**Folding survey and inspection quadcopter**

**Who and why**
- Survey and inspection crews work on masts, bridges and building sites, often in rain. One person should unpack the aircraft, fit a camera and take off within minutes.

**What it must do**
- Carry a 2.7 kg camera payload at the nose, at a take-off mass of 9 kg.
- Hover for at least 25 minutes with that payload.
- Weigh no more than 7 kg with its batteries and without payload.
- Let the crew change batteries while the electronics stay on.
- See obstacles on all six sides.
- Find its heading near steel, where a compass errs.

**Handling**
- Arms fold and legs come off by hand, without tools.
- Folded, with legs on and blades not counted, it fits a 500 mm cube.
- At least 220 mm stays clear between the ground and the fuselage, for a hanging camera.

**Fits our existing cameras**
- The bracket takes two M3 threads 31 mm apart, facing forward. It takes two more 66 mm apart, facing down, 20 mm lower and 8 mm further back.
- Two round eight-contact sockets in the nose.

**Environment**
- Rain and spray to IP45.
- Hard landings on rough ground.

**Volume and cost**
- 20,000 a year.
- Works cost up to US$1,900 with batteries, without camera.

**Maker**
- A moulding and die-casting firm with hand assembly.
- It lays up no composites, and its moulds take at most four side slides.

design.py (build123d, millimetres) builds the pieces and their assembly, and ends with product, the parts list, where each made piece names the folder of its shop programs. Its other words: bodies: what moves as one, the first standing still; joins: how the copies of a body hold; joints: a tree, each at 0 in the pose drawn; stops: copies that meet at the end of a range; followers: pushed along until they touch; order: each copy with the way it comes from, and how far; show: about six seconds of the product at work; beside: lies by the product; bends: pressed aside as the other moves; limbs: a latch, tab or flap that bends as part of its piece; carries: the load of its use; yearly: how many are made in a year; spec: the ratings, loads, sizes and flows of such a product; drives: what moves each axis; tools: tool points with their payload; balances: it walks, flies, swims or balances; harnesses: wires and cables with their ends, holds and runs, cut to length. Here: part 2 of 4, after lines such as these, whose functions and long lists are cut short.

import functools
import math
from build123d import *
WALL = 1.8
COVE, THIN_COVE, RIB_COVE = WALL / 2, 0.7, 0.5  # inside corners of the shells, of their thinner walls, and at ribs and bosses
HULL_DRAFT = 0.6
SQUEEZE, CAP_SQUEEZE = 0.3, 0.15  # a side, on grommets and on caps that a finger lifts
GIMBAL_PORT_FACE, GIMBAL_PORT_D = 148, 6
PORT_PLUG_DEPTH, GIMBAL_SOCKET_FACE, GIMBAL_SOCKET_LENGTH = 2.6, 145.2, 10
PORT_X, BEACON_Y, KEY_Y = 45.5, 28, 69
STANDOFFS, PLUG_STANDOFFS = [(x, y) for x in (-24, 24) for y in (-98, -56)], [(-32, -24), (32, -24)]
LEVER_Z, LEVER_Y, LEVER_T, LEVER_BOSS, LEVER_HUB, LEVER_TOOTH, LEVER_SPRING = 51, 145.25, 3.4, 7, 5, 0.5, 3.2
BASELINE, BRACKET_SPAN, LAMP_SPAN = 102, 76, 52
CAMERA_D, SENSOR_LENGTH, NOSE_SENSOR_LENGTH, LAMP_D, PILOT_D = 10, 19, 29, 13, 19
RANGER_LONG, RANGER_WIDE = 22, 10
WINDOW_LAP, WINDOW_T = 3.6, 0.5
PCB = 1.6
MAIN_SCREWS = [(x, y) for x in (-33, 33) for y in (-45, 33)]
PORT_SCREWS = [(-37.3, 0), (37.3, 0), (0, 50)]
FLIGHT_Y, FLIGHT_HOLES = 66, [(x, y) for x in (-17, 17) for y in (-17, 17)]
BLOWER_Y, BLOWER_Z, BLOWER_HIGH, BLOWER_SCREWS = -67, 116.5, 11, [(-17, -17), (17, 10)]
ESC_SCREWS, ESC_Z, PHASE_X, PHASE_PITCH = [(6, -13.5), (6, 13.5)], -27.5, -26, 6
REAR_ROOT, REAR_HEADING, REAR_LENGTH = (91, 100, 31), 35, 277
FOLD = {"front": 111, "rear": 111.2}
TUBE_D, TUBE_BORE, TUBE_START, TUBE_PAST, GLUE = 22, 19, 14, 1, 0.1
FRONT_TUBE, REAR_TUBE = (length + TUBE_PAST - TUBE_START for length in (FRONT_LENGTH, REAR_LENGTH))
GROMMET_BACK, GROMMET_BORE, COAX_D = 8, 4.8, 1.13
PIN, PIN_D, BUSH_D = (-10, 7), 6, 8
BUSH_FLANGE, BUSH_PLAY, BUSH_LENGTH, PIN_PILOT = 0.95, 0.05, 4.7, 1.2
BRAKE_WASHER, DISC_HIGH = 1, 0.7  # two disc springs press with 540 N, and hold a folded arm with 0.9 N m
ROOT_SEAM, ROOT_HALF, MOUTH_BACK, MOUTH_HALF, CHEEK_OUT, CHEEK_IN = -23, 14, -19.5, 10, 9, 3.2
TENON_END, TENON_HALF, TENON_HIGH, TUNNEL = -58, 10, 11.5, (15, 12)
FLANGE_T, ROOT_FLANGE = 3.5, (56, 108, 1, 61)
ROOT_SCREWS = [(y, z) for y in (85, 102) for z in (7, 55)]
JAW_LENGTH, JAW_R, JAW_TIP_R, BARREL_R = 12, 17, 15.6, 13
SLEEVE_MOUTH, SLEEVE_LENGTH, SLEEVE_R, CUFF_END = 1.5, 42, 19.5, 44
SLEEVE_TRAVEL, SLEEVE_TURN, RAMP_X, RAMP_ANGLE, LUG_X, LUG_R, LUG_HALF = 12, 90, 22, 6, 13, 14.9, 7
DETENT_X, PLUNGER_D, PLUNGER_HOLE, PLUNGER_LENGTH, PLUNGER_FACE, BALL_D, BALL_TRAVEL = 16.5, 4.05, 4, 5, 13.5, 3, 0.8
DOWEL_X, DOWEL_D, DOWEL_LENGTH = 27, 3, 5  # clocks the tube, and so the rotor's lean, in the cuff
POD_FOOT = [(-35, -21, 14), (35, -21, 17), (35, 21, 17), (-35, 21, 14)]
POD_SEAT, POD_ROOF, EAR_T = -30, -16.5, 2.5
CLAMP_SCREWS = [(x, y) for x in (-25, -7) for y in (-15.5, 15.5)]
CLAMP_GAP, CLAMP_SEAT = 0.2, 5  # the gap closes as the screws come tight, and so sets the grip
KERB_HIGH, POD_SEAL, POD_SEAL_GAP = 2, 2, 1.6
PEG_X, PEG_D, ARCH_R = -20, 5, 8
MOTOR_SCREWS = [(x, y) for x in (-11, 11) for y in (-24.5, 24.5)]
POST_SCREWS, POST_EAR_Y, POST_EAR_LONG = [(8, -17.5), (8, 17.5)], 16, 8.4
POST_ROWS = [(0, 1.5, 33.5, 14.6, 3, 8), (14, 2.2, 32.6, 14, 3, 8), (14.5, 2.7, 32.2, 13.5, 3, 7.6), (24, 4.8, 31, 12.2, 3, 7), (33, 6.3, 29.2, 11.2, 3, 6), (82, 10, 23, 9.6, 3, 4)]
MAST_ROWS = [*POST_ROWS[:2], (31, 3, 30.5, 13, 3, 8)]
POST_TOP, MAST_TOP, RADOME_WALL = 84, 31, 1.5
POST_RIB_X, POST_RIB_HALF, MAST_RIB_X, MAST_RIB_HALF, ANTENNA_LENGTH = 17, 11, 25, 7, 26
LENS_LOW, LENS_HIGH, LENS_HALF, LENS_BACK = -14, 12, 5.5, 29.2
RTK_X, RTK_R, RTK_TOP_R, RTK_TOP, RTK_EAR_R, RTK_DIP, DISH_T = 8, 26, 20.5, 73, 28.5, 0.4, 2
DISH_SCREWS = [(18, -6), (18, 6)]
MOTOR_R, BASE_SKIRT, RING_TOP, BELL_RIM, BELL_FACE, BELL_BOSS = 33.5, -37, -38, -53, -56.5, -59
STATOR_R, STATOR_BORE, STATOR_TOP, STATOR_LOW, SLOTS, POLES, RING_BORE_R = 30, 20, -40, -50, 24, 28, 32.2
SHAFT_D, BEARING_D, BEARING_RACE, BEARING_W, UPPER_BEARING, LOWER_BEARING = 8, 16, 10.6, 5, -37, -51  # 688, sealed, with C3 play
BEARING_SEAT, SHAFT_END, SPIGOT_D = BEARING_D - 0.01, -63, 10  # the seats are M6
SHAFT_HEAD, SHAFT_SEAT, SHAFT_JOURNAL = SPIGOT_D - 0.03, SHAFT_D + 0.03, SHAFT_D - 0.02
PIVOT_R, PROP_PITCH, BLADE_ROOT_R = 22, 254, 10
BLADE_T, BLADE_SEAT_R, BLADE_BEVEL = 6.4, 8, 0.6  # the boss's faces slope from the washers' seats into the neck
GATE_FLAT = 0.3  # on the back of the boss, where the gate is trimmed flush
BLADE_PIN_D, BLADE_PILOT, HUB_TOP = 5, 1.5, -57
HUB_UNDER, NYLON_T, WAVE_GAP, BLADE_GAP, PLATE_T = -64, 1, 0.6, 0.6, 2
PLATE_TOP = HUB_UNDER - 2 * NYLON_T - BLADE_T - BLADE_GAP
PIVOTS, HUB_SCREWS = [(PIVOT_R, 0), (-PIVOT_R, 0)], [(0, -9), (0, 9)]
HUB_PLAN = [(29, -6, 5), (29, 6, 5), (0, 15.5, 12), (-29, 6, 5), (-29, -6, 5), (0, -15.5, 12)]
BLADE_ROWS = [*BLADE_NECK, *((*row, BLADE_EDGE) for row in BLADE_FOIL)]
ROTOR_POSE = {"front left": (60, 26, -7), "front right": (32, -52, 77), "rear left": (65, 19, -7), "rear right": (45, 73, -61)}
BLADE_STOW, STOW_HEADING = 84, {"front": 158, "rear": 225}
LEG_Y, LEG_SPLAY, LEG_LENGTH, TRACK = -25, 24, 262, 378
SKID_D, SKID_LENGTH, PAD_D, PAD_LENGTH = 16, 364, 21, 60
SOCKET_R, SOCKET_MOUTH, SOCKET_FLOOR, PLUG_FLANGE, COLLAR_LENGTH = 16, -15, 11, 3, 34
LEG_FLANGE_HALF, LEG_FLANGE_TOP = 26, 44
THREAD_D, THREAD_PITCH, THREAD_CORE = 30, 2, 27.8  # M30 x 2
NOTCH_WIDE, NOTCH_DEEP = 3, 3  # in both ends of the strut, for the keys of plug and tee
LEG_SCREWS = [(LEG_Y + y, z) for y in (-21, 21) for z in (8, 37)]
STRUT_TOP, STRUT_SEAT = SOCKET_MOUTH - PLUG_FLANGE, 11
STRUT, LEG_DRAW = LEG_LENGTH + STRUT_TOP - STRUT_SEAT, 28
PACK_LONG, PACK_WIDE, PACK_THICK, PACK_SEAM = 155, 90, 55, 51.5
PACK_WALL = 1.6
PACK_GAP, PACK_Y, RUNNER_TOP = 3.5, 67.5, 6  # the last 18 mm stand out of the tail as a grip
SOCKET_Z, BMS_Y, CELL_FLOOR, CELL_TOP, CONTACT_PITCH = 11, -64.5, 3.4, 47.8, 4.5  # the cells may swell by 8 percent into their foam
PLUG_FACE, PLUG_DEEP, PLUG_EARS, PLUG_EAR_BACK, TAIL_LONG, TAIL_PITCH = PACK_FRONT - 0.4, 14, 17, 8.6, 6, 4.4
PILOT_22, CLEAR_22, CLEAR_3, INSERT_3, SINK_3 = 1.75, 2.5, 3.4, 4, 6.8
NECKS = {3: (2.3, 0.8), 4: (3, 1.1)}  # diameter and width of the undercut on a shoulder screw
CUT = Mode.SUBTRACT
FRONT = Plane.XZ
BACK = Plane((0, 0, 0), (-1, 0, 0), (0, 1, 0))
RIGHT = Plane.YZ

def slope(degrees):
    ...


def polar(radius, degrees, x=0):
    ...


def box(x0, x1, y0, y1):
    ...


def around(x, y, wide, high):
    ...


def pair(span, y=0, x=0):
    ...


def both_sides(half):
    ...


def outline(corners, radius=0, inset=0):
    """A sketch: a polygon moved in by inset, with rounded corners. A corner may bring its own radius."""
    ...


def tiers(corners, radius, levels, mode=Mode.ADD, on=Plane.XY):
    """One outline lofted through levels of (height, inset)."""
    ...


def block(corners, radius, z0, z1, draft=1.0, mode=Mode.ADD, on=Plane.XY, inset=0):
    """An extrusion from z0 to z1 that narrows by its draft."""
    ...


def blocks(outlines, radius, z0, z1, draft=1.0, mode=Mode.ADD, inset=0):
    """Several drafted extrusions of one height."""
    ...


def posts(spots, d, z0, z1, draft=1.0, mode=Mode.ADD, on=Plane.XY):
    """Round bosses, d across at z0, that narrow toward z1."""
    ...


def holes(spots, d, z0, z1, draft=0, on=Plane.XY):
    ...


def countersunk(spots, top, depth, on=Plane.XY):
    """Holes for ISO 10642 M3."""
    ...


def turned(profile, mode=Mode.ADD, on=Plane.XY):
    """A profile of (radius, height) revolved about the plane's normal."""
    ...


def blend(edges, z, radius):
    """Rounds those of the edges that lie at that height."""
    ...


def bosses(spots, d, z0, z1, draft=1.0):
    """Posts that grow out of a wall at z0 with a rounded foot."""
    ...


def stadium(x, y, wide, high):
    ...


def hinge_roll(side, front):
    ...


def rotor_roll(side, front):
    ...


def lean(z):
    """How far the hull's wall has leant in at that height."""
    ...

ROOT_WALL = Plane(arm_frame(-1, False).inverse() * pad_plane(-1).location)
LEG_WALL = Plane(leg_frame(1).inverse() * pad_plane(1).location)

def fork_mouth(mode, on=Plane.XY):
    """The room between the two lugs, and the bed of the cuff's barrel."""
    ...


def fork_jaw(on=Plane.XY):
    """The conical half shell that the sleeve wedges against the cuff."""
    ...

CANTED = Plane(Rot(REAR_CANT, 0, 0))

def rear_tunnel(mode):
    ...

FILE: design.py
def make_left_rear_root(cast=False):
    y0, y1, z0, z1 = ROOT_FLANGE
    skew = FLANGE_T * slope(REAR_HEADING)
    section = [(-18, -17.6, 15), (-1.7, -17.6, 1), (0.6, -13.8, 1), (14.7, -13.8, 2), (14.7, 13.8, 2), (0.6, 13.8, 1), (-1.7, 17.6, 1), (-18, 17.6, 15)]
    jaw = fork_jaw(CANTED)
    with BuildPart() as root:
        block(section, 0, 0, -60, -0.6, on=Plane(CANTED.location * RIGHT.location))
        block([(-70, -30, 0), (0, -30, 0), (0, 15.3, 8), (-70, 18, 0)], 0, -30, 30, 0, Mode.INTERSECT, CANTED)
        split(bisect_by=ROOT_WALL)
        loft([ROOT_WALL * outline(box(-y1, -y0, z0, z1), 3), ROOT_WALL.offset(FLANGE_T) * outline(box(-y1 - skew, -y0 - skew, z0, z1), 3, 0.3)], ruled=True)
        add(jaw)
        fork_mouth(CUT, CANTED)
        rear_tunnel(CUT)
        if not cast:
            holes([PIN], BUSH_D, -20, 20, on=CANTED)
            countersunk([(-y, z) for y, z in ROOT_SCREWS], FLANGE_T, FLANGE_T, ROOT_WALL)
    return root.part


def make_right_rear_root(cast=False):
    left = make_left_rear_root(cast)
    with BuildPart() as root:
        mirror(left, Plane.XZ)
    return root.part


def cuff_bore(mode, stock=0):
    r = TUBE_D / 2 + GLUE
    turned([(0, 4), (9, 4), (9.4, TUBE_START), (r - 2 * stock, TUBE_START), (r - stock, CUFF_END), (0, CUFF_END)], mode, RIGHT)


RAMP = Plane((RAMP_X, 0, LUG_R - 1), z_dir=(1, -slope(RAMP_ANGLE), -slope(1)))
STOP_X = RAMP_X + LUG_HALF * slope(RAMP_ANGLE) + SLEEVE_TRAVEL


def cone_radius(x):
    """Of the cone that jaw and cuff make together."""
    return JAW_R - (JAW_R - JAW_TIP_R) * x / (JAW_LENGTH - 0.6)


def cuff_channel(mode):
    """The way between the cuff's lugs, along which the sleeve's slide."""
    block(around(0, 0, 40, 2 * LUG_HALF + 0.3), 0, RAMP_X - 2, CUFF_END, -0.6, mode, RIGHT)


def make_arm_cuff(cast=False):  # bonded to the tube with epoxy
    cheek = [(3, -9, 0), (3, 9, 0), (0.5, 9, 0), (-6, 14, 5), (-17, 14, 6.5), (-17, 2, 6), (-1, -9, 2)]
    with BuildPart() as cone:  # the jaw's other half
        turned([(0, 3.8), (BARREL_R - 0.5, 3.8), (cone_radius(4.5), 4.5), (JAW_TIP_R, JAW_LENGTH - 0.6), (BARREL_R - 0.5, JAW_LENGTH + 0.4), (0, JAW_LENGTH + 0.4)], on=RIGHT)
        block([(-2.5, 0), (-1.5, -25), (25, -25), (25, 25), (-1.5, 25)], 0, 0, LUG_X, 0, Mode.INTERSECT, RIGHT)
    with BuildPart() as lug:
        posts([(0, 0)], 2 * LUG_R, RAMP_X - 2, STOP_X, 0, on=RIGHT)
        cuff_channel(CUT)
        split(bisect_by=Plane.XY)
        split(bisect_by=RAMP)
    with BuildPart() as cuff:
        turned([(0, 0.5), (BARREL_R, 1.2), (BARREL_R + 0.22, JAW_LENGTH + 1), (BARREL_R + 0.22, RAMP_X - 2), (BARREL_R - 0.1, CUFF_END), (0, CUFF_END)], on=RIGHT)
        add([cone.part, lug.part, lug.part.rotate(Axis.X, 180)])
        tiers(cheek, 0, [(-CHEEK_OUT, 0.3), (0, 0), (CHEEK_OUT, 0.3)])
        cuff_slot(CUT)
        cuff_bore(CUT, 0.4 * cast)
        for click in (-15, 0, 15):  # flutes for the ball, with one to spare for wear
            holes([polar(PLUNGER_FACE - BALL_TRAVEL + BALL_D / 2 + 0.1, angle + click) for angle in (90, 270)], BALL_D + 0.2, DETENT_X - 2.5, DETENT_X + 2.5, on=RIGHT)
        if not cast:
            holes([PIN], 4, -CHEEK_OUT, CHEEK_OUT)
            for k in (-1, 1):
                holes([PIN], PIN_D, k * CHEEK_OUT, k * (CHEEK_OUT - PIN_PILOT))  # the screw's shoulder, not its thread, takes the load
            holes([(DOWEL_X, 0)], DOWEL_D, 0, JAW_R)
    return cuff.part


def cuff_slot(mode):
    """The gap between the cheeks, and the wires' way on into the barrel."""
    block(around(0, 0, 40, 2 * CHEEK_IN), 0, 1.5, -20, -0.8, mode, RIGHT)
    block(around(0, 0, 17, 2 * CHEEK_IN), 3, 1.5, 4, 2, mode, RIGHT)


def make_lock_sleeve(cast=False):
    lead_in, bore = SLEEVE_MOUTH + 0.6, LUG_R + 0.1
    with BuildPart() as lug:
        turned([(BARREL_R + 0.3, LUG_X), (bore + 1, LUG_X), (bore + 1, RAMP_X + 2), (BARREL_R + 0.43, RAMP_X + 2)])
        block(both_sides([(LUG_HALF - 2, 10.4), (LUG_HALF + 2, 16.4)]), 0, LUG_X, RAMP_X + 2, 1, Mode.INTERSECT)
        split(bisect_by=Plane(RIGHT.location.inverse() * RAMP.location), keep=Keep.BOTTOM)
    with BuildPart() as sleeve:
        turned([(JAW_R + 0.3, SLEEVE_MOUTH), (SLEEVE_R + 1, SLEEVE_MOUTH), (SLEEVE_R + 0.9, 3.6), (SLEEVE_R, 4.1), (17.9, 20), (17.7, 35), (16.9, 36.5), (16.7, SLEEVE_LENGTH),
                (bore + 0.36, SLEEVE_LENGTH), (bore + 0.16, RAMP_X + 2), (bore - 0.06, LUG_X), (bore + 0.5, LUG_X), (JAW_TIP_R, JAW_LENGTH - 0.6), (cone_radius(lead_in), lead_in)])
        with PolarLocations(0, 2):
            add(lug.part)
        rib = loft([Pos(0, 0, 3.6) * outline(box(18.2, SLEEVE_R + 0.7, -2.6, 2.6), 0.6), Pos(0, 0, 33) * outline(box(16.6, 19.2, -1.6, 1.6), 0.6)], ruled=True, mode=Mode.PRIVATE)
        with PolarLocations(0, 12):
            add(rib)
        loft([Pos(0, 0, 3.6) * outline(box(-3.7, 3.7, 18, SLEEVE_R + 0.5), 0.6), Pos(0, 0, DETENT_X + 4) * outline(box(-3.3, 3.3, 16.6, 19.4), 0.6)], ruled=True)  # the plunger's pad
        if not cast:
            holes([(0, DETENT_X)], PLUNGER_HOLE, 0, SLEEVE_R + 1, on=BACK)
    return sleeve.part


def make_sleeve_stop():
    with BuildPart() as ring:
        turned([(BARREL_R + 0.15, STOP_X), (LUG_R + 0.15, STOP_X), (LUG_R + 0.07, CUFF_END - 0.5), (LUG_R - 0.5, CUFF_END), (BARREL_R + 0.05, CUFF_END)])
    return ring.part


def make_hinge_bush(cast=False):
    bore, seat = PIN_D / 2 - 0.15 * cast, BUSH_D / 2 + 0.02
    with BuildPart() as bush:  # its flange keeps it in the lug, and is the brake's lining
        turned([(bore, 0), (6.3, 0), (6.3, BUSH_FLANGE), (seat, BUSH_FLANGE), (seat, BUSH_LENGTH - 0.3), (BUSH_D / 2 - 0.2, BUSH_LENGTH), (bore, BUSH_LENGTH)])
    return bush.part


PIN_SEAT = CHEEK_OUT - PIN_PILOT
# head diameter, head height, shoulder diameter, shoulder length, thread, thread length, key
PIVOT_SCREW = (9, 2.4, PIN_D - 0.05, ROOT_HALF + 0.4 - PIN_SEAT, 4, 4.5, 2.5)
BRAKE_SCREW = (*PIVOT_SCREW[:3], ROOT_HALF + BRAKE_WASHER + 2 * DISC_HIGH - PIN_SEAT, *PIVOT_SCREW[4:])
BLADE_SCREW = (8.5, 2.4, BLADE_PIN_D - 0.06, BLADE_PILOT + HUB_UNDER - PLATE_TOP + PLATE_T, 4, 5.4, 2.5)
LEVER_SCREW = (7.5, 2.2, 3.94, LEVER_BOSS + LEVER_SPRING, 3, 6, 2.5)
KEY_DEPTH = 1.6


def shoulder_screw(head, high, shoulder, grip, thread, length, key):
    neck, undercut = NECKS[thread]
    with BuildPart() as screw:
        turned([(0, high), (head / 2, high, 0.4), (head / 2, 0), (shoulder / 2, 0), (shoulder / 2, -grip), (neck / 2, -grip), (neck / 2, -grip - undercut),
                (thread / 2, -grip - undercut), (thread / 2, -grip - length), (0, -grip - length)])
        with BuildSketch(Plane.XY.offset(high)):
            RegularPolygon(key / 2, 6, major_radius=False)
        extrude(amount=-KEY_DEPTH, mode=CUT)
    return screw.part


def make_pivot_screw():
    return shoulder_screw(*PIVOT_SCREW)


def make_brake_screw():
    return shoulder_screw(*BRAKE_SCREW)


def make_blade_screw():
    return shoulder_screw(*BLADE_SCREW)


def make_lever_screw():
    return shoulder_screw(*LEVER_SCREW)


def grommet_slit():
    """By this the grommet goes round the finished harness; its seat squeezes it shut."""
    block(box(-0.5, 0.5, 0, TUBE_D), 0, -10, 10, 0, CUT)


def make_root_grommet():
    with BuildPart() as grommet:
        tiers(around(0, 0, *TUNNEL), 2, [(0, -SQUEEZE), (5, -SQUEEZE), (6, 0.3)])
        holes([(0, 0)], GROMMET_BORE, 0, 6)
        grommet_slit()
    return grommet.part


def cup_grommet(skirt):
    bore = GROMMET_BORE / 2
    turned([(bore, -2), (bore + 1, -3), (TUBE_BORE / 2 - 0.6, -3), (TUBE_BORE / 2 + SQUEEZE, -1.5), *skirt, (4.3, -1), (4.1, 3), (bore + 0.5, 3), (bore, 2.5)])


def make_tube_grommet():
    with BuildPart() as grommet:
        cup_grommet([(TUBE_BORE / 2 + SQUEEZE, 3), (8, 3), (7.8, -1)])
        grommet_slit()
    return grommet.part


def make_pod_grommet():  # pod and post close on its spout
    end = GROMMET_BACK + TUBE_PAST
    with BuildPart() as grommet:
        cup_grommet([(TUBE_BORE / 2 + SQUEEZE, 3), (ARCH_R + SQUEEZE, 4.5), (ARCH_R + SQUEEZE, end + 2.6), (7, end + 2.6), (6.8, -1)])
    return grommet.part


# ---------------------------------------------------------------- pod
def post_section(row, inset=0):
    z, x0, x1, half, inboard, outboard = row
    return Pos(0, 0, z) * outline([(x0, -half, inboard), (x1, -half, outboard), (x1, half, outboard), (x0, half, inboard)], 0, inset)


def wire_arch(mode):
    turned([(0, -1), (ARCH_R, -1), (ARCH_R, 5), (0, 5.5)], mode, RIGHT)


def lens_notch(mode, end):
    block(box(27, 40, -LENS_HALF, LENS_HALF), 0, 0, end, 1, mode, inset=-0.35)


@functools.cache
def pod_room():
    """The controller's chamber, which runs up round the saddle."""
    with BuildPart() as room:
        block(box(-30.5, -1, -11.2, 11.2), 2, POD_ROOF - WALL, -9.5, 2)
        posts([(0, 0)], TUBE_D + 4, -40, 0, 0, CUT, RIGHT)
        tiers(POD_FOOT, 0, [(POD_SEAT, WALL), (-19.8, WALL + 0.3), (POD_ROOF - WALL, WALL + 1.5)])
    return room.part


def make_pod():
    tower = [(1, -15.1, 3.5), (34, -15.1, 8.5), (34, 15.1, 8.5), (1, 15.1, 3.5)]
    with BuildPart() as pod:
        tiers(POD_FOOT, 0, [(POD_SEAT, 0), (-19, 0.35), (POD_ROOF, 2.3)])
        block(tower, 0, -20, 0, 1.5)
        block(box(-33, 4, -13.6, 13.6), 3, -20, 0, 1)
        posts(CLAMP_SCREWS, 8.8, POD_SEAT, 0, HULL_DRAFT)
        blocks([around(x, math.copysign(POST_EAR_Y, y), 5.8, 8.8) for x, y in POST_SCREWS], 2.85, -20, 0)
        for x, y in MOTOR_SCREWS:
            block(around(x, math.copysign(23, y), 7.6, 10.6), 3.5, POD_SEAT, POD_SEAT + EAR_T, 2)
        add(pod_room(), mode=CUT)
        block(tower, 0, 0, POD_ROOF, 0.6, CUT, inset=2.1)
        block(box(7, 30, -11, 11), 5, POD_ROOF, POD_ROOF - WALL, 3, CUT)  # wires pass down to the controller
        turned([(0, -40), (TUBE_D / 2, -40), (TUBE_D / 2, TUBE_PAST), (0, TUBE_PAST + 0.6)], CUT, RIGHT)
        posts([(PEG_X, 0)], PEG_D - 0.15, -TUBE_D / 2 - 0.2, -TUBE_BORE / 2 + 0.2)
        wire_arch(CUT)
        lens_notch(CUT, LENS_LOW)
        holes(CLAMP_SCREWS, INSERT_3, 0, -5)
        holes(CLAMP_SCREWS, INSERT_3, -5, POD_ROOF, 1)
        holes(POST_SCREWS, PILOT_22, 0, -9)
        holes(MOTOR_SCREWS, CLEAR_3, POD_SEAT, POD_SEAT + EAR_T)
    return pod.part


def cap_length(mode):
    """From the cap's sole up, between its two leaning ends."""
    block(box(-37.5, 0.9, -15, 15), 0, CLAMP_GAP, 15, 3, mode)


def make_clamp_cap():
    with BuildPart() as cap:
        posts([(0, 0)], 26.8, -40, 5, 0, on=RIGHT)
        cap_length(Mode.INTERSECT)
        posts(CLAMP_SCREWS, 8.6, CLAMP_GAP, 9)
        for x in sorted({x for x, _ in CLAMP_SCREWS}):
            block(around(x, 0, 3, 25), 0.8, CLAMP_GAP, 11.5, 2)
        for y in (-6, 6):
            block(box(-35, -1, y - 1.3, y + 1.3), 0.8, 9, 15, 2)
        block(around(-34.5, 0, 2.6, 20), 0.8, 6, 15, 2)
        posts([(0, 0)], TUBE_D, -40, 5, 0, CUT, RIGHT)
        holes(CLAMP_SCREWS, 6.1, 12, CLAMP_SEAT, 1)
        holes(CLAMP_SCREWS, CLEAR_3, CLAMP_SEAT, 0)
    return cap.part


def radome_form(rows, top, mode):
    crown = [post_section((top, *rows[-1][1:]), 1.2)] if top > rows[-1][0] else []
    loft([*map(post_section, rows), *crown], ruled=True, mode=mode)


def radome_room(rows, top, rib_x, rib_half, mode):
    """The room round the rib that carries the antenna, with its ways out for wires and lens."""
    roof, tip = top - WALL, top - 18
    with BuildPart(mode=Mode.PRIVATE) as rib:
        block(box(rib_x, rib_x + 1.4, -rib_half, rib_half), 0.6, roof + 0.2, tip, HULL_DRAFT)
        blend(rib.edges(), tip, 0.3)
    with BuildPart(mode=Mode.PRIVATE) as room:
        loft([post_section(row, RADOME_WALL) for row in (*rows[:-1], (roof, *rows[-1][1:]))], ruled=True)
        blend(room.edges(), roof, COVE)
        add(rib.part, mode=CUT)
        fillet(room.edges(Select.NEW), RIB_COVE)
    add(room.part, mode=mode)
    wire_arch(mode)
    lens_notch(mode, LENS_HIGH)


def radome(rows, top, rib_x, rib_half):
    """The hollow upright on a pod, with its two ears."""
    radome_form(rows, top, Mode.ADD)
    for x, y in POST_SCREWS:
        block(around(x, math.copysign(POST_EAR_Y, y), 5.4, POST_EAR_LONG), 2.5, 0, 2, 2)
    radome_room(rows, top, rib_x, rib_half, CUT)
    holes(POST_SCREWS, CLEAR_22, 0, 2)


def make_antenna_post():
    with BuildPart() as post:
        radome(POST_ROWS, POST_TOP, POST_RIB_X, POST_RIB_HALF)
    return post.part


def make_rtk_mast():
    with BuildPart() as mast:
        radome(MAST_ROWS, MAST_TOP, MAST_RIB_X, MAST_RIB_HALF)
        bosses(DISH_SCREWS, 5.2, MAST_TOP - WALL, MAST_TOP - 7)
        holes(DISH_SCREWS, PILOT_22, MAST_TOP, MAST_TOP - 5.6)
        holes([(RTK_X + 2, 0)], 6, MAST_TOP, MAST_TOP - WALL)
    return mast.part


RTK_EARS = [polar(RTK_EAR_R, 45 + 90 * k, RTK_X) for k in range(4)]
RTK_AXIS = Plane((RTK_X, 0, 0))
HELIX_SEAT = 4.5


def make_rtk_dish():
    with BuildPart() as dish:
        turned([(0, 0), (RTK_R + 0.4, 0), (RTK_R + 0.4, DISH_T), (24.2, DISH_T), (24, 3.2), (22.8, 3.2), (22.7, DISH_T), (17, DISH_T), (16.9, HELIX_SEAT), (14.9, HELIX_SEAT), (14.8, DISH_T), (0, DISH_T)], on=RTK_AXIS)
        posts(RTK_EARS, 6.4, 0, DISH_T, 2)
        posts(RTK_EARS, 5.4, 0, -3, 2)
        holes(RTK_EARS, PILOT_22, DISH_T, -3)
        holes(DISH_SCREWS, CLEAR_22, 0, DISH_T)
        holes([(RTK_X + 2, 0)], 6, 0, DISH_T)
    return dish.part


def make_rtk_cap():
    high = RTK_TOP - MAST_TOP - DISH_T
    with BuildPart() as cap:
        posts(RTK_EARS, 6.4, 0, 2, 2)
        turned([(RTK_R - RADOME_WALL, 0), (RTK_R + 0.9, 0), (RTK_R + 0.8, 2), (RTK_R - 0.3, 2), (RTK_TOP_R, high, 3), (RTK_TOP_R - 3.2, high), (RTK_TOP_R - 4, high - RTK_DIP),
                (0, high - RTK_DIP), (0, high - RTK_DIP - RADOME_WALL), (RTK_TOP_R - 1.3, high - RTK_DIP - RADOME_WALL, 1.5)], on=RTK_AXIS)
        holes(RTK_EARS, CLEAR_22, 0, 2)
    return cap.part


def make_arm_lens():
    window = box(-LENS_HALF, LENS_HALF, LENS_LOW, LENS_HIGH)
    with BuildPart() as lens:
        block(window, 1.5, 0, 1.2, 1, inset=-1)
        tiers(window, 0.6, [(1.2, 0), (5, 0.08), (6, 0.9)])
        blend(lens.edges(Select.LAST), 1.2, RIB_COVE)
        block(window, 2.5, 0, 4.5, 2, CUT, inset=1.4)
        blend(lens.edges(), 4.5, THIN_COVE)
    return lens.part


# ---------------------------------------------------------------- motor and propeller
LEAD_SLOT = around(PHASE_X, 0, 6, 2 * PHASE_PITCH + 6)
STATOR_KEY = around(-STATOR_BORE / 2 - 0.2, 0, 1.6, 2)  # clocks the stator's leads under their slot


def make_motor_base(cast=False):
    stock, seat, under = 0.4 * cast, BEARING_SEAT / 2, POD_SEAT - 2
    with BuildPart() as base:
        turned([(seat - stock, POD_SEAT), (MOTOR_R, POD_SEAT), (MOTOR_R - 0.2, BASE_SKIRT), (MOTOR_R - 1.6, BASE_SKIRT), (MOTOR_R - 1.9, under), (11.5, under), (11.2, STATOR_TOP - stock),
                (STATOR_BORE / 2 - 0.02 + 1.5 * stock, STATOR_TOP - stock), (STATOR_BORE / 2 - 0.02 + stock, LOWER_BEARING), (seat - stock, LOWER_BEARING),
                (seat - 1.5 * stock, LOWER_BEARING + BEARING_W - stock), (seat - 1 - 0.5 * stock, LOWER_BEARING + BEARING_W - stock), (seat - 1 - stock, UPPER_BEARING + stock), (seat - 1.5 * stock, UPPER_BEARING + stock)])
        with BuildPart() as sole:
            block(POD_FOOT, 0, POD_SEAT, under, 3)
            holes([(0, 0)], 20, POD_SEAT, under)
        with BuildPart() as kerb:  # carries the pod's gasket
            block(POD_FOOT, 0, POD_SEAT, POD_SEAT + KERB_HIGH, 2, inset=WALL + POD_SEAL_GAP)
            block(POD_FOOT, 0, POD_SEAT, POD_SEAT + KERB_HIGH, -2, CUT, inset=WALL + POD_SEAL_GAP + 1.6)
        posts(MOTOR_SCREWS, 6.6, under, POD_SEAT - 6, 2)
        posts(ESC_SCREWS, 5.6, POD_SEAT, ESC_Z, 2)
        blocks([around(x, y, 2.6, 7) for x in (-4.5, 0, 4.5) for y in (-26.5, 26.5)], 1, POD_SEAT, under, 3, CUT)
        block(LEAD_SLOT, 2.5, POD_SEAT, under, 3, CUT)
        block(STATOR_KEY, 0, STATOR_TOP, LOWER_BEARING, -HULL_DRAFT, CUT, inset=-0.1)
        if not cast:
            holes(MOTOR_SCREWS, 3, POD_SEAT, POD_SEAT - 6)
            holes(ESC_SCREWS, 2.5, ESC_Z, under)
    return base.part


def make_pod_gasket():
    inner = WALL + POD_SEAL_GAP
    with BuildPart() as gasket:
        tiers(POD_FOOT, 0, [(0, inner - POD_SEAL), (1.2, inner - POD_SEAL), (KERB_HIGH, WALL + 0.3)])
        block(POD_FOOT, 0, 0, KERB_HIGH, 0, CUT, inset=inner)
    return gasket.part


def make_lead_grommet():
    with BuildPart() as grommet:
        tiers(LEAD_SLOT, 2.5, [(-2, -SQUEEZE), (-0.6, -SQUEEZE), (0, 0.2)])
        block(LEAD_SLOT, 2.5, -2, -3, 0, inset=-0.7)
        holes([(PHASE_X, k * PHASE_PITCH) for k in (-1, 0, 1)], 2.1, 0, -3)
    return grommet.part


def make_motor_bell(cast=False):
    stock, web = 0.4 * cast, BELL_FACE + 2
    spigot, bore = RING_BORE_R - 0.02 + stock, SHAFT_D / 2
    mouth = [(bore - 1.5 * stock, BELL_BOSS - stock)] if cast else [(bore, BELL_BOSS + 0.4), (bore + 0.4, BELL_BOSS)]
    with BuildPart() as bell:
        turned([*mouth, (12.4 - 0.16 * stock, BELL_BOSS - stock), (12.8, BELL_FACE), (MOTOR_R - 1.2, BELL_FACE), (MOTOR_R - 0.1, BELL_FACE + 1.2), (MOTOR_R, BELL_RIM + stock), (spigot, BELL_RIM + stock),
                (spigot, LOWER_BEARING), (30.8, LOWER_BEARING), (30.5, web), (12.6, web), (12.3, BELL_RIM), (5.3, BELL_RIM), (5.2, LOWER_BEARING + stock), (bore - stock, LOWER_BEARING + stock)])
        for k in range(6):
            block([polar(r, 60 * k + a) for r, a in ((16, -17), (29, -23), (29.5, 0), (29, 23), (16, 17))], 2, web, BELL_FACE, 3, CUT)
        if not cast:
            holes(HUB_SCREWS, 3, BELL_BOSS, BELL_RIM)
    return bell.part


SHAFT_TOP, SHAFT_TAP, SHAFT_DRILL = UPPER_BEARING + BEARING_W + WAVE_GAP, 9, 11.5
SEAT_END = LOWER_BEARING - 0.5

def make_motor_shaft():  # pressed into the bell up to its head, which centres the propeller
    head, seat, journal = SHAFT_HEAD / 2, SHAFT_SEAT / 2, SHAFT_JOURNAL / 2
    with BuildPart() as shaft:
        turned([(0, SHAFT_END), (head - 0.3, SHAFT_END), (head, SHAFT_END + 0.3), (head, BELL_BOSS), (seat, BELL_BOSS), (seat, SEAT_END), (journal, SEAT_END),
                (journal, SHAFT_TOP - 0.3), (journal - 0.3, SHAFT_TOP), (0, SHAFT_TOP)])
        holes([(0, 0)], 4, SHAFT_TOP, SHAFT_TOP - SHAFT_TAP)
        holes([(0, 0)], 3.3, SHAFT_TOP, SHAFT_TOP - SHAFT_DRILL)
    return shaft.part


def make_propeller_hub(cast=False):
    with BuildPart() as hub:
        block(HUB_PLAN, 0, BELL_BOSS, BELL_BOSS - 3, 2)
        posts(PIVOTS, 11, BELL_BOSS - 3, HUB_UNDER, 3)
        posts(PIVOTS, 9, BELL_BOSS, HUB_TOP, 3)
        posts(HUB_SCREWS, 7.6, BELL_BOSS - 3, PLATE_TOP, 2)
        if cast:
            holes([(0, 0)], SPIGOT_D - 0.3, BELL_BOSS - 3, BELL_BOSS, 2)
            holes(HUB_SCREWS, 3.1, PLATE_TOP, BELL_BOSS, 1)
        else:
            holes([(0, 0)], SPIGOT_D, BELL_BOSS, HUB_UNDER)
            holes(HUB_SCREWS, CLEAR_3, BELL_BOSS, PLATE_TOP)
            holes(PIVOTS, 4, HUB_TOP, HUB_UNDER)
            holes(PIVOTS, BLADE_PIN_D, HUB_UNDER, HUB_UNDER + BLADE_PILOT)  # the screw's shoulder, not its thread, takes the blade's pull
    return hub.part


def make_hub_plate():
    with BuildPart() as plate:
        block(HUB_PLAN, 0, 0, PLATE_T, 0)
        holes(PIVOTS, BLADE_PIN_D + 0.05, 0, PLATE_T)
        holes(HUB_SCREWS, CLEAR_3, 0, PLATE_T)
    return plate.part


def blade_line(row, share, face):
    """A point of a blade's section: share of the chord from the leading edge, on the upper face (1), the lower (-1) or between (0)."""
    span, lead, trail, thick, rise, twist, land = row
    y = lead + (trail - lead) * share
    fullness = 2.6 * math.sqrt(share) * (1 - share)
    camber = 0.14 * twist * (lead - trail) * share * (1 - share)
    return Vector(span, y, rise + y * twist * PROP_PITCH / (2 * math.pi * (span + PIVOT_R)) + camber + face * (land + (thick - land) * fullness) / 2)


def blade_section(row):
    shares = [0, 0.04, 0.14, 0.33, 0.55, 0.8, 1]
    upper, lower = ([blade_line(row, s, face) for s in shares] for face in (1, -1))
    curves = [Edge.make_spline(points, parameters=[math.sqrt(s + 0.02) for s in shares]) for points in (upper, lower)]
    return Face(Wire([curves[0], Edge.make_line(upper[-1], lower[-1]), curves[1], Edge.make_line(lower[0], upper[0])]))


def make_anticlockwise_blade():
    half = BLADE_T / 2
    rim = [(0, half), (BLADE_SEAT_R, half), (BLADE_ROOT_R - (half - BLADE_BEVEL) * slope(1), half - BLADE_BEVEL)]
    with BuildPart() as blade:
        loft([blade_section(row) for row in BLADE_ROWS])
        turned([*rim, (BLADE_ROOT_R, 0), *((r, -z) for r, z in reversed(rim))], on=Plane.XY.rotated((0, 0, 180)))
        block(around(-BLADE_ROOT_R, 0, 2 * GATE_FLAT, BLADE_ROOT_R), 0, -BLADE_T, BLADE_T, 0, CUT)
        holes([(0, 0)], BLADE_PIN_D + 0.15, -BLADE_T, BLADE_T)
    return blade.part


def make_clockwise_blade():
    other = make_anticlockwise_blade()
    with BuildPart() as blade:
        mirror(other, Plane.XZ)
    return blade.part


# ---------------------------------------------------------------- legs
def socket_bore(mode):
    with BuildPart(mode=Mode.PRIVATE) as bore:
        posts([(0, 0)], 20.25, SOCKET_MOUTH, SOCKET_FLOOR, 1.5)
        block(around(0, 0, 30, 4), 0, SOCKET_FLOOR, SOCKET_FLOOR - 5, 3, CUT)  # the key that clocks the skid
    add(bore.part, mode=mode)


def socket_pocket(mode):
    block(both_sides([(8, SOCKET_FLOOR + 3, 2), (13, 23, 4), (13, 40, 7)]), 0, -16, 8.5, 4, mode, RIGHT)


def make_leg_socket(cast=False):
    stock = 0.4 * cast
    mouth = [(THREAD_D / 2 + stock, SOCKET_MOUTH)] if cast else [(THREAD_D / 2 - 1.3, SOCKET_MOUTH), (THREAD_D / 2, SOCKET_MOUTH + 1.3)]
    across = Plane(LEG_WALL.from_local_coords((LEG_Y, 0, 0)), LEG_WALL.y_dir, LEG_WALL.x_dir)
    ridge = FLANGE_T + lean(abs(LEG_SCREWS[0][0] - LEG_Y))
    with BuildPart() as socket:
        turned([(0, SOCKET_MOUTH), *mouth, (THREAD_D / 2 + stock, -5 - stock), (13.5, -3.5), (13.5, 0), (SOCKET_R, 0.4), (SOCKET_R, 43.5, 8), (0, 44.5)])
        tiers(box(0.3, LEG_FLANGE_TOP, -3, ridge), 1, [(-LEG_FLANGE_HALF, lean(LEG_FLANGE_HALF)), (0, 0), (LEG_FLANGE_HALF, lean(LEG_FLANGE_HALF))], on=across)
        split(bisect_by=LEG_WALL)
        socket_bore(CUT)
        socket_pocket(CUT)
        if not cast:
            countersunk(LEG_SCREWS, FLANGE_T, FLANGE_T, LEG_WALL)
    return socket.part


def strut_key(z, toward, play=0.2, mode=Mode.ADD):
    """A key on a seat at z or, without play, the strut's notch for it."""
    block(around(TUBE_D / 2 - 1, 0, 2.6 - 2 * play, NOTCH_WIDE - play), 0, z, z + toward * (NOTCH_DEEP - 2 * play), 0, mode)


def make_leg_plug():
    tip, low = SOCKET_FLOOR - 1, STRUT_TOP - 26
    with BuildPart() as plug:
        turned([(7.6, tip), (8.9, tip), (9.36, tip - 0.6), (10, SOCKET_MOUTH), (13.5, SOCKET_MOUTH), (13.5, STRUT_TOP), (TUBE_BORE / 2 - GLUE, STRUT_TOP), (9.15, low), (7.65, low), (7.15, STRUT_TOP)])
        block(around(0, 0, 30, 4.2), 0, tip, tip - 5, 3, CUT)
        strut_key(STRUT_TOP, -1)
    return plug.part


def make_leg_collar(cast=False):
    core = THREAD_CORE / 2
    bore = [(core - 0.45, STRUT_TOP), (core - 0.2, -0.5)] if cast else [(core, STRUT_TOP), (core, SOCKET_MOUTH), (THREAD_D / 2, SOCKET_MOUTH), (THREAD_D / 2, -0.5)]
    with BuildPart() as collar:
        turned([(17.6, -0.5), (17.2, -16), (15.4, -20), (13, -COLLAR_LENGTH), (TUBE_D / 2 + 0.2, -COLLAR_LENGTH), (TUBE_D / 2 + 0.4, STRUT_TOP), *bore])
        rib = block(box(16, 18.5, -1.4, 1.4), 0.7, -0.5, -15, 1.5, Mode.PRIVATE)
        with PolarLocations(0, 12):
            add(rib)
    return collar.part


TEE_HALF, TEE_HIGH = 26, 44


def make_leg_tee():
    r = SKID_D / 2
    with BuildPart() as tee:
        turned([(0, -TEE_HALF), (r + 1.8, -TEE_HALF), (r + 2.3, -14), (r + 2.3, 14), (r + 1.8, TEE_HALF), (0, TEE_HALF)], on=FRONT)
        turned([(0, -2), (8.5, -2), (13.4, 9), (13.2, TEE_HIGH), (0, TEE_HIGH)])
        holes([(0, 0)], TUBE_D + 2 * GLUE, STRUT_SEAT, TEE_HIGH, -0.55)
        holes([(0, 0)], 14, STRUT_SEAT, 0, 2)
        strut_key(STRUT_SEAT, 1)
        for end in (-TEE_HALF, TEE_HALF):
            holes([(0, 0)], SKID_D + 2 * GLUE, 0, end, -0.55, FRONT)
    return tee.part


def make_skid_pad():
    with BuildPart() as pad:
        turned([(0, 3), (PAD_D / 2, 3, 4), (PAD_D / 2, 7 - PAD_LENGTH), (PAD_D / 2 - 1.2, 3 - PAD_LENGTH), (SKID_D / 2 - 0.2, 3 - PAD_LENGTH), (SKID_D / 2 - 0.2, 0), (0, 0)])
    return pad.part


# ---------------------------------------------------------------- packs
PACK_PLAN = around(0, 0, PACK_WIDE, PACK_LONG)
CONTACTS = [CONTACT_PITCH * (k - 2.5) for k in range(6)]
CELL_TABS = [5.5 * (k - 6) for k in range(13)]
BMS_Z, TAB_Z = 25, 42
# Pins through the pack's board: place on the board, and diameter. The last two of the stack are its thermistor's
CELL_PINS = [(x, TAB_Z - BMS_Z, 2.2 if k in (0, 12) else 1) for k, x in enumerate(CELL_TABS)] + [(-27, y, 1) for y in (0, -3)]
SOCKET_PINS = [(x, SOCKET_Z - BMS_Z, 2.2 if k in (0, 5) else 1) for k, x in enumerate(CONTACTS)]
PIN_PLAY, PIN_PROUD = 0.2, 1


def pack_window(mode):
    block(around(0, SOCKET_Z, 32, 8.4), 1, PACK_LONG / 2 + 1, PACK_LONG / 2 - 3, 2, mode, FRONT)


def pack_scoop(wall=0):
    """The thumb's hollow in the rear end or, a wall larger, its back."""
    loft([Pos(0, 0, z) * outline(around(0, PACK_LONG / 2, wide, deep), 1, -wall) for z, wide, deep in ((0, 34, 5.2), (11 + wall, 16, 4.6))], ruled=True, mode=CUT)


def pack_room(mode):
    with BuildPart(mode=Mode.PRIVATE) as room:
        block(PACK_PLAN, 5, PACK_SEAM, 0, HULL_DRAFT, inset=PACK_WALL)
        pack_scoop(PACK_WALL)
        fillet(room.edges(Select.NEW).filter_by_position(Axis.Z, 1, PACK_SEAM), PACK_WALL / 2 + 0.2)
        block(both_sides([(50, -1), (50, PACK_WALL), (36.8, PACK_WALL, PACK_WALL), (35, CELL_FLOOR, PACK_WALL)]), 0, -80, 80, 0, CUT, FRONT)
        fillet(room.edges(Select.NEW), PACK_WALL / 2)
    add(room.part, mode=mode)


def make_pack_case():
    with BuildPart() as case:
        tiers(PACK_PLAN, 5, [(PACK_SEAM, 0), (2.2, 0.5), (0.6, 1.2), (0, 2.7)])
        # Ribs to grip; they are too high for the bay, and so keep out a pack that is turned end for end
        blocks([around(0, y, PACK_WIDE + 2, 2) for y in (63, 67, 71)], 0.8, PACK_SEAM, 6, 0.55)
        pack_room(CUT)
        block(both_sides([(36, 0), (34, CELL_FLOOR - PACK_WALL, PACK_WALL / 2)]), 0, -80, 80, 0, CUT, FRONT)  # passes the lever's hub
        pack_scoop()
        for side in (-1, 1):  # slots for the board
            for y in (BMS_Y - PCB - 0.9, BMS_Y + 0.9):
                block(around(side * 41.6, y, 4.2, 1.6), 0, PACK_WALL, 30, HULL_DRAFT)
        pack_window(CUT)
    return case.part


def make_pack_lid():
    with BuildPart() as lid:
        tiers(PACK_PLAN, 5, [(PACK_SEAM, 0), (PACK_THICK - 2.2, 0.03), (PACK_THICK - 0.6, 0.9), (PACK_THICK, 2.4)])
        block(PACK_PLAN, 5, PACK_SEAM, PACK_SEAM - 1.5, 2, inset=1.65)  # welding tongue
        tiers(PACK_PLAN, 5, [(PACK_SEAM - 1.5, 2.6), (PACK_THICK - 2.6, 2.75)], CUT)
        block(around(0, 0, 76, 143), 3, PACK_THICK, PACK_THICK - 1.2, 20, CUT)
        blocks([around(5.6 * (k - 6), -40.5, 2.6, 63) for k in range(13)], 0.8, PACK_THICK - 1.2, PACK_THICK, 10)
        block(around(0, -51, 77, 2), 0, PACK_THICK - 1.2, PACK_THICK, 10)
    return lid.part


# Die-cut pieces: width, length, thickness. The mesh keeps grit out of the blower; the liners part the rear harnesses from the packs.
CUT_PIECES = {"Pack foam": (76, 124, 5), "Blower mesh": (55, 56, 0.3), "Bay liner": (112, 30, 0.5), "Pack buffer": (14, 12, 1.8)}
CUT_RADIUS = 2


def make_cut_piece(name):
    wide, long, thick = CUT_PIECES[name]
    with BuildPart() as sheet:
        block(around(0, 0, wide, long), CUT_RADIUS, 0, thick, 0)
    return sheet.part


# See-through film, bonded over each opening of the upper bay: length and width of what lies behind it
WINDOWS = {"Camera window": (CAMERA_D, CAMERA_D), "Pilot window": (PILOT_D + 1, PILOT_D + 1), "Lamp window": (LAMP_D, LAMP_D), "Ranger window": (RANGER_LONG, RANGER_WIDE)}


def make_window(name):
    long, wide = (size + WINDOW_LAP for size in WINDOWS[name])
    with BuildPart() as window:
        with BuildSketch():
            SlotOverall(long, wide) if long > wide else Circle(wide / 2)
        extrude(amount=WINDOW_T)
    return window.part


def make_cell_stack():  # twelve pouch cells
    cell = (CELL_TOP - CELL_FLOOR) / 6
    with BuildPart() as stack:
        block(box(-38, 38, -61, 70), 0, CELL_FLOOR + 1, CELL_TOP - 1, 0)
        for x in (-21, 21):
            for k in range(6):
                block(around(x, CELL_FLOOR + cell * (k + 0.5), 41, cell), 2, -60.5, 72.5, 0, on=BACK)
        for x, y, d in CELL_PINS:
            posts([(x, BMS_Z + y)], d, 61, PCB + PIN_PROUD - BMS_Y, 0, on=FRONT)
    return stack.part


def make_pack_socket():
    with BuildPart() as socket:
        block(around(0, 0, 34, 10), 1, 0, 9, 0)
        for x in CONTACTS:
            tiers(around(x, 0, 1, 5.6), 0, [(1, 0), (7.5, 0), (9, -0.9)], CUT)
        for x, _, d in SOCKET_PINS:
            posts([(x, 0)], d, 0, -PCB - PIN_PROUD, 0)
    return socket.part


PLUG_TAILS = [(0, 6), (-TAIL_PITCH, 0.8), (TAIL_PITCH, 0.8)]  # place and width, on each face of the board
PLUG_TAPS, PLUG_EAR_TOP = pair(PLUG_EARS, -PLUG_EAR_BACK), PCB / 2 + 4.5


def make_pack_plug():  # straddles the power board's edge, and is screwed to it by two ears
    with BuildPart() as plug:
        block(around(0, 0, 36, 10), 1, 0, -PLUG_DEEP, 0)
        block(around(0, -PLUG_EAR_BACK, PLUG_EARS + 6.4, 7), 1, 0, PLUG_EAR_TOP, 0, on=RIGHT)
        holes(PLUG_TAPS, 3, 0, PLUG_EAR_TOP, on=RIGHT)
        for y, wide in PLUG_TAILS:
            block(around(0, y, PCB + 1.6, wide), 0, -PLUG_DEEP, -PLUG_DEEP - TAIL_LONG, 0)
        block(around(0, 0, PCB, 30), 0, -3.5, -PLUG_DEEP - TAIL_LONG, 0, CUT)
        for x in CONTACTS:
            tiers(around(x, 0, 1, 5), 0, [(0, 0), (8.5, 0), (10, 0.35)])
    return plug.part


# ---------------------------------------------------------------- boards
PLUG_X = PACK_GAP + SOCKET_Z
# outline, corner radius, screw holes, their diameter
BOARDS = {
    "Speed controller": ([(-32, -18, 11), (32, -18, 14), (32, 18, 14), (-32, 18, 11)], 0, ESC_SCREWS, 2.7),
    "Power board": (box(-50, 50, -104, PLUG_FACE - 3.6), 4, STANDOFFS + PLUG_STANDOFFS + [spot for x in (-PLUG_X, PLUG_X) for spot in pair(PLUG_EARS, PLUG_FACE - PLUG_EAR_BACK, x)], 3.2),
    "Radio board": (box(-29, 29, -104, -50), 4, STANDOFFS, 3.2),
    "Main board": (both_sides([(38, -50), (38, 9), (54, 9), (54, 42)]), 3, MAIN_SCREWS, 2.7),
    "Flight controller": (around(0, 0, 42, 42), 4, FLIGHT_HOLES, 3.2),
    "Port board": (both_sides([(29, 12), (29, -14), (53, -14), (53, 10), (38, 25), (13, 25), (13, 80)]), 3, PORT_SCREWS, 2.7),
    "Sensor board": (around(0, 0, BASELINE + 10, 16), 2, pair(BRACKET_SPAN), 2.7),
    "Nose board": (around(0, 0, BASELINE + 10, 16), 2, pair(BRACKET_SPAN), 2.7),
    "Pack board": (around(0, 0, 83, 2 * (BMS_Z - CELL_FLOOR)), 2, [], 0),
}
USB_STAKES, STAKE_D = [(x, y) for x in (-1.3, 1.3) for y in (-4, 4)], 0.8
PINS_THROUGH = {"Pack board": CELL_PINS + SOCKET_PINS, "Port board": [(port + x, y, STAKE_D) for port in (-PORT_X, PORT_X) for x, y in USB_STAKES]}

CAN_PINS = ["CANH", "CANL", "GND"]
FEED_PINS = ["KEY", "CANH", "CANL"] + ["GND"] * 5 + ["+12VF"] + ["+17V"] * 2 + ["+12V"] * 3
RADIO_PINS = ["+5V", "+5V", "GND", "GND", "LINK_P", "LINK_N", "GNSS_TX", "GNSS_RX"]
FLIGHT_PINS = ["+12VF", "GND", "CANH", "CANL", "FC_TX", "FC_RX"]
GIMBAL_PINS = ["+17V", "+17V", "GND", "GND", "TX", "RX", "VIDEO_P", "VIDEO_N"]
PORT_PINS = ["+5V", "+5V", "GND", "GND", "KEY", "BEACON", "USB1_P", "USB1_N", "USB2_P", "USB2_N"]
SENSOR_PINS = ["+5V", "GND", "SDA", "SCL", "L_P", "L_N", "R_P", "R_N"]  # one pair a camera, with its clock in the data
NOSE_PINS = SENSOR_PINS + ["F_P", "F_N"]


def lanes(name, pins=SENSOR_PINS):
    """A socket's nets on the main board, where its signals are its own."""
    return [pin if pin[0] == "+" or pin == "GND" else f"{name.upper()}_{pin}" for pin in pins]


# The main board's sockets: reference, series, place, angle, nets
MAIN_SOCKETS = {
    "power": ("J1", "GH", (-31, -30), 90, FEED_PINS),
    "nose": ("J2", "SH", (-31, -11.5), 90, lanes("nose", NOSE_PINS)),
    "left": ("J3", "SH", (-31, 2.5), 90, lanes("left")),
    "tail": ("J4", "SH", (-40, 22), 90, lanes("tail")),
    "port": ("J5", "SH", (-31, 17), 90, PORT_PINS),
    "radio": ("J6", "GH", (31, -33), 270, RADIO_PINS),
    "down": ("J7", "SH", (31, -19), 270, lanes("down")),
    "right": ("J8", "SH", (31, -6), 270, lanes("right")),
    "blower": ("J9", "SH", (31, 5), 270, ["+5V", "GND"]),
    "up": ("J10", "SH", (31, 20), 270, lanes("up")),
    "flight": ("J11", "SH", (0, 35), 0, FLIGHT_PINS),
    "left gimbal": ("J12", "GH", (-49, 20), 90, lanes("gimbal1", GIMBAL_PINS)),
    "right gimbal": ("J13", "GH", (49, 20), 270, lanes("gimbal2", GIMBAL_PINS)),
}


def socket_nets(name):
    """Each lead's 5 V lies behind a fuse of its own."""
    return [f"+5V_{name.upper()}" if net == "+5V" else net for net in MAIN_SOCKETS[name][4]]


def make_board(name):
    corners, radius, spots, d = BOARDS[name]
    with BuildPart() as board:
        block(corners, radius, 0, PCB, 0)
        if spots:
            holes(spots, d, 0, PCB)
        for x, y, pin in PINS_THROUGH.get(name, ()):
            holes([(x, y)], pin + PIN_PLAY, 0, PCB)
    return board.part


# ---------------------------------------------------------------- bought parts
def make_ring(bore, outside, length):
    with BuildPart() as ring:
        turned(box(bore / 2, outside / 2, 0, length))
    return ring.part


def make_arm_tube(front):
    length = FRONT_TUBE if front else REAR_TUBE
    with BuildPart() as tube:
        turned(box(TUBE_BORE / 2, TUBE_D / 2, 0, length))
        holes([(0, length - TUBE_PAST + PEG_X)], PEG_D, 0, TUBE_D, on=FRONT)
        for side in (-1, 1):  # the cuff's dowel takes one hole in a left arm and the other in a right
            holes([(0, DOWEL_X - TUBE_START)], DOWEL_D, 0, TUBE_D, on=BACK.rotated((0, 0, hinge_roll(side, front) - rotor_roll(side, front))))
    return tube.part


def make_strut():
    with BuildPart() as strut:
        turned(box(TUBE_BORE / 2, TUBE_D / 2, 0, STRUT))
        for z, toward in ((0, 1), (STRUT, -1)):
            strut_key(z, toward, 0, CUT)
    return strut.part


def make_dowel():
    with BuildPart() as dowel:
        posts([(0, 0)], DOWEL_D, 0, DOWEL_LENGTH, 0)
        chamfer(dowel.edges().filter_by(GeomType.CIRCLE), 0.3)
    return dowel.part


def make_plunger_case():
    with BuildPart() as case:
        posts([(0, 0)], PLUNGER_D, 0, -PLUNGER_LENGTH, 0)
        holes([(0, 0)], BALL_D + 0.06, 0, -BALL_D)
    return case.part


def make_plunger_ball():
    with BuildPart() as ball:
        with Locations((0, 0, BALL_TRAVEL - BALL_D / 2)):
            Sphere(BALL_D / 2)
    return ball.part


def make_disc_spring(bore, d, thick, high):
    with BuildPart() as disc:
        turned([(bore / 2, 0), (d / 2, high - thick), (d / 2, high), (bore / 2, thick)])
    return disc.part


def make_gimbal_socket():
    with BuildPart() as socket:
        posts([(0, 0)], GIMBAL_PORT_D - 0.3, 0, -GIMBAL_SOCKET_LENGTH, 0)
        holes([(0, 0)], 4.4, 0, -5)
    return socket.part


def make_insert():
    with BuildPart() as insert:
        turned(box(1.5, INSERT_3 / 2, -4, 0))
    return insert.part


def make_slab(wide, long, high):
    with BuildPart() as slab:
        block(around(0, 0, wide, long), 0, 0, high, 0)
    return slab.part


def make_screw(kind, d, length):
    r = d / 2
    head = {"cap": [(0.917 * d, 0), (0.917 * d, d, 0.3), (0, d)],
            "button": [(0.95 * d, 0), (0.95 * d, 0.1 * d), (0.7 * d, 0.55 * d, 0.45 * d), (0, 0.55 * d)],
            "countersunk": [(r, -0.62 * d), (1.12 * d, 0), (0, 0)],
            "tapping": [(0.95 * d, 0), (0.95 * d, 0.83 * d, 0.9), (0, 0.83 * d)]}[kind]
    point = [(0.2, -length), (r, 0.8 * d - length)] if kind == "tapping" else [(0.38 * d, -length), (r, 0.12 * d - length)]
    with BuildPart() as screw:
        turned([(0, -length), *point, *([] if kind == "countersunk" else [(r, 0)]), *head])
        with BuildSketch(Plane.XY.offset(head[-1][1])):
            RegularPolygon((0.417 if kind == "cap" else 0.333) * d, 6, major_radius=False)
        extrude(amount=-0.38 * d, mode=CUT)
    return screw.part


def make_spacer(length, hexagon=True, stud=6):
    """A standoff or a rubber damper: M3 stud below, M3 thread above."""
    with BuildPart() as spacer:
        with BuildSketch():
            RegularPolygon(2.75, 6, major_radius=False) if hexagon else Circle(3.5)
        extrude(amount=length)
        posts([(0, 0)], 3, 0, -stud, 0)
        holes([(0, 0)], 3, length, length - 6)
    return spacer.part


def make_stator():
    with BuildPart() as tooth:
        block(box(18, STATOR_R - 1, -1.1, 1.1), 0, STATOR_LOW, STATOR_TOP, 0)
        block(box(STATOR_R - 1.2, STATOR_R - 0.15, -3, 3), 0, STATOR_LOW, STATOR_TOP, 0)
        block(box(-2.5, 2.5, STATOR_LOW - 2, STATOR_TOP + 2), 2, 20.5, 28.4, 0, on=RIGHT)
    with BuildPart() as stator:
        turned(box(STATOR_BORE / 2, 20, STATOR_LOW, STATOR_TOP))
        holes([polar(14.8, 45 * k) for k in range(8)], 5.5, STATOR_LOW, STATOR_TOP)
        block(STATOR_KEY, 0, STATOR_LOW, STATOR_TOP, 0)
        with PolarLocations(0, SLOTS):
            add(tooth.part)
    return stator.part


def make_magnet_ring():
    with BuildPart() as ring:
        turned(box(RING_BORE_R, MOTOR_R, BELL_RIM, RING_TOP))
        with Locations((0, 0, (STATOR_LOW + STATOR_TOP) / 2)), PolarLocations(STATOR_R + 1.45, POLES):
            Box(2, 5.4, 11)
    return ring.part


def eye(x, d, length):
    """A lens, sunk in the front of a barrel."""
    turned([(0, -length), (d / 2, -length), (0.36 * d, 1.3 - length), (0.2 * d, 0.6 - length, 0.3 * d), (0, 0.6 - length)], CUT, Plane((x, 0, 0)))


def make_camera(d, length, base):
    with BuildPart() as camera:
        block(around(0, 0, base, base), 1, 0, -5, 0)
        posts([(0, 0)], d, -5, -length, 0)
        eye(0, d - 1.6, length)
    return camera.part


def make_ranger(length):
    with BuildPart() as ranger:
        block(stadium(0, 0, RANGER_LONG, RANGER_WIDE), 0, 0, -length, 0)
        for x in (-6, 6):
            eye(x, 8.4, length)
    return ranger.part


def make_usb_socket():  # USB Type-C receptacle
    with BuildPart() as socket:
        block(stadium(0, 0, 3.2, 9), 0, 0, 9.3, 0)
        block(stadium(0, 0, 2.6, 8.4), 0, 9.3, 3, 0, CUT)
        block(around(0, 0, 0.7, 6.7), 0, 3, 8, 0)
        posts(USB_STAKES, STAKE_D, 2, -PCB - 0.4, 0)
    return socket.part


def make_blower():
    with BuildPart() as blower:
        block([(-16, -18, 15), (14, -18, 14), (14, 22, 0), (-16, 22, 0)], 0, 0, BLOWER_HIGH, 0)
        posts(BLOWER_SCREWS, 6.5, 0, 2, 0)
        block([(-18, -15), (-15, -18), (-8, -12), (-11, -9)], 0, 0, 2, 0)
        block([(-15, -17, 14), (13, -17, 13), (13, 23, 0), (-15, 23, 0)], 0, 1, 10, 0, CUT)
        holes([(-1, -3)], 22, 10, BLOWER_HIGH)
        posts([(-1, -3)], 13, 1, 9, 0)
        with Locations((-1, -3, 5.5)), PolarLocations(9, 13):
            Box(7, 0.6, 7, rotation=(0, 0, 25))
        holes(BLOWER_SCREWS, CLEAR_22, 0, 2)
    return blower.part


def make_helix_antenna():
    with BuildPart() as helix:
        turned([(0, 0), (17, 0), (17, 3), (14, 3), (14, 32), (13, 32), (13, 3), (0, 3)])
    return helix.part


# ---------------------------------------------------------------- where each copy goes, and in which order
PLACES, BODIES, JOINS, JOINTS, STOPS, FOLLOWERS, DRIVES, HARNESSES, ORDER = {}, {"frame": []}, [], [], [], [], [], [], []
UP, DOWN, OUT, IN = (0, 0, 1), (0, 0, -1), (1, 0, 0), (-1, 0, 0)
FLIP = Rot(180, 0, 0)
ARMS = {"front left": (-1, True), "front right": (1, True), "rear left": (-1, False), "rear right": (1, False)}
SIDES = {"left": -1, "right": 1}


def at(frame, x=0, y=0, z=0):
    return [round(v, 3) for v in (frame * Pos(x, y, z)).position]


def way(frame, direction):
    return [round(v, 5) for v in (frame * Pos(*direction)).position - frame.position]


def fit(steps, piece, frame, comes, travel, spots=((0, 0),), z=0, body="frame", join=None):
    """Places copies at spots of a frame, notes their step, body and join, and gives their names."""
    names = []
    for x, y in spots:
        PLACES.setdefault(piece, []).append(frame * Pos(x, y, z))
        names.append(f"{piece}-{len(PLACES[piece])}")
    BODIES.setdefault(body, []).extend(names)
    JOINS.extend([name, *join] for name in names if join)
    steps.append({"put": list(names), "from": way(frame, comes), "travel": travel} if steps else {"put": list(names)})
    return names[0] if len(names) == 1 else names


def fit_group(steps, name, group, frame, comes, travel):
    steps += [{"group": name, "steps": group}, {"put": ["@" + name], "from": way(frame, comes), "travel": travel}]


def mirrored(spots):
    return [(x, -y) for x, y in spots]


def spread(name, first=0, second=0):
    """The joint values that set a rotor's blades at these angles from straight."""
    return {f"{name} blade 1": first - ROTOR_POSE[name][1], f"{name} blade 2": second - ROTOR_POSE[name][2]}


def parked(name):
    """The rotor's angle at which its folded blades pass hull and arms."""
    return (90 - ARMS[name][0] * STOW_HEADING[name.split()[0]] - ROTOR_POSE[name][0]) % 360 - 180


def untwisted(name):
    return {**spread(name, BLADE_STOW, -BLADE_STOW), f"{name} sleeve.turn": -SLEEVE_TURN}


def unlocked(name):
    return {**untwisted(name), f"{name} sleeve.slide": SLEEVE_TRAVEL}


def stowed(name):
    return {f"{name} rotor": parked(name), **unlocked(name)}


def folded(name):
    return {f"{name} fold": FOLD[name.split()[0]]}
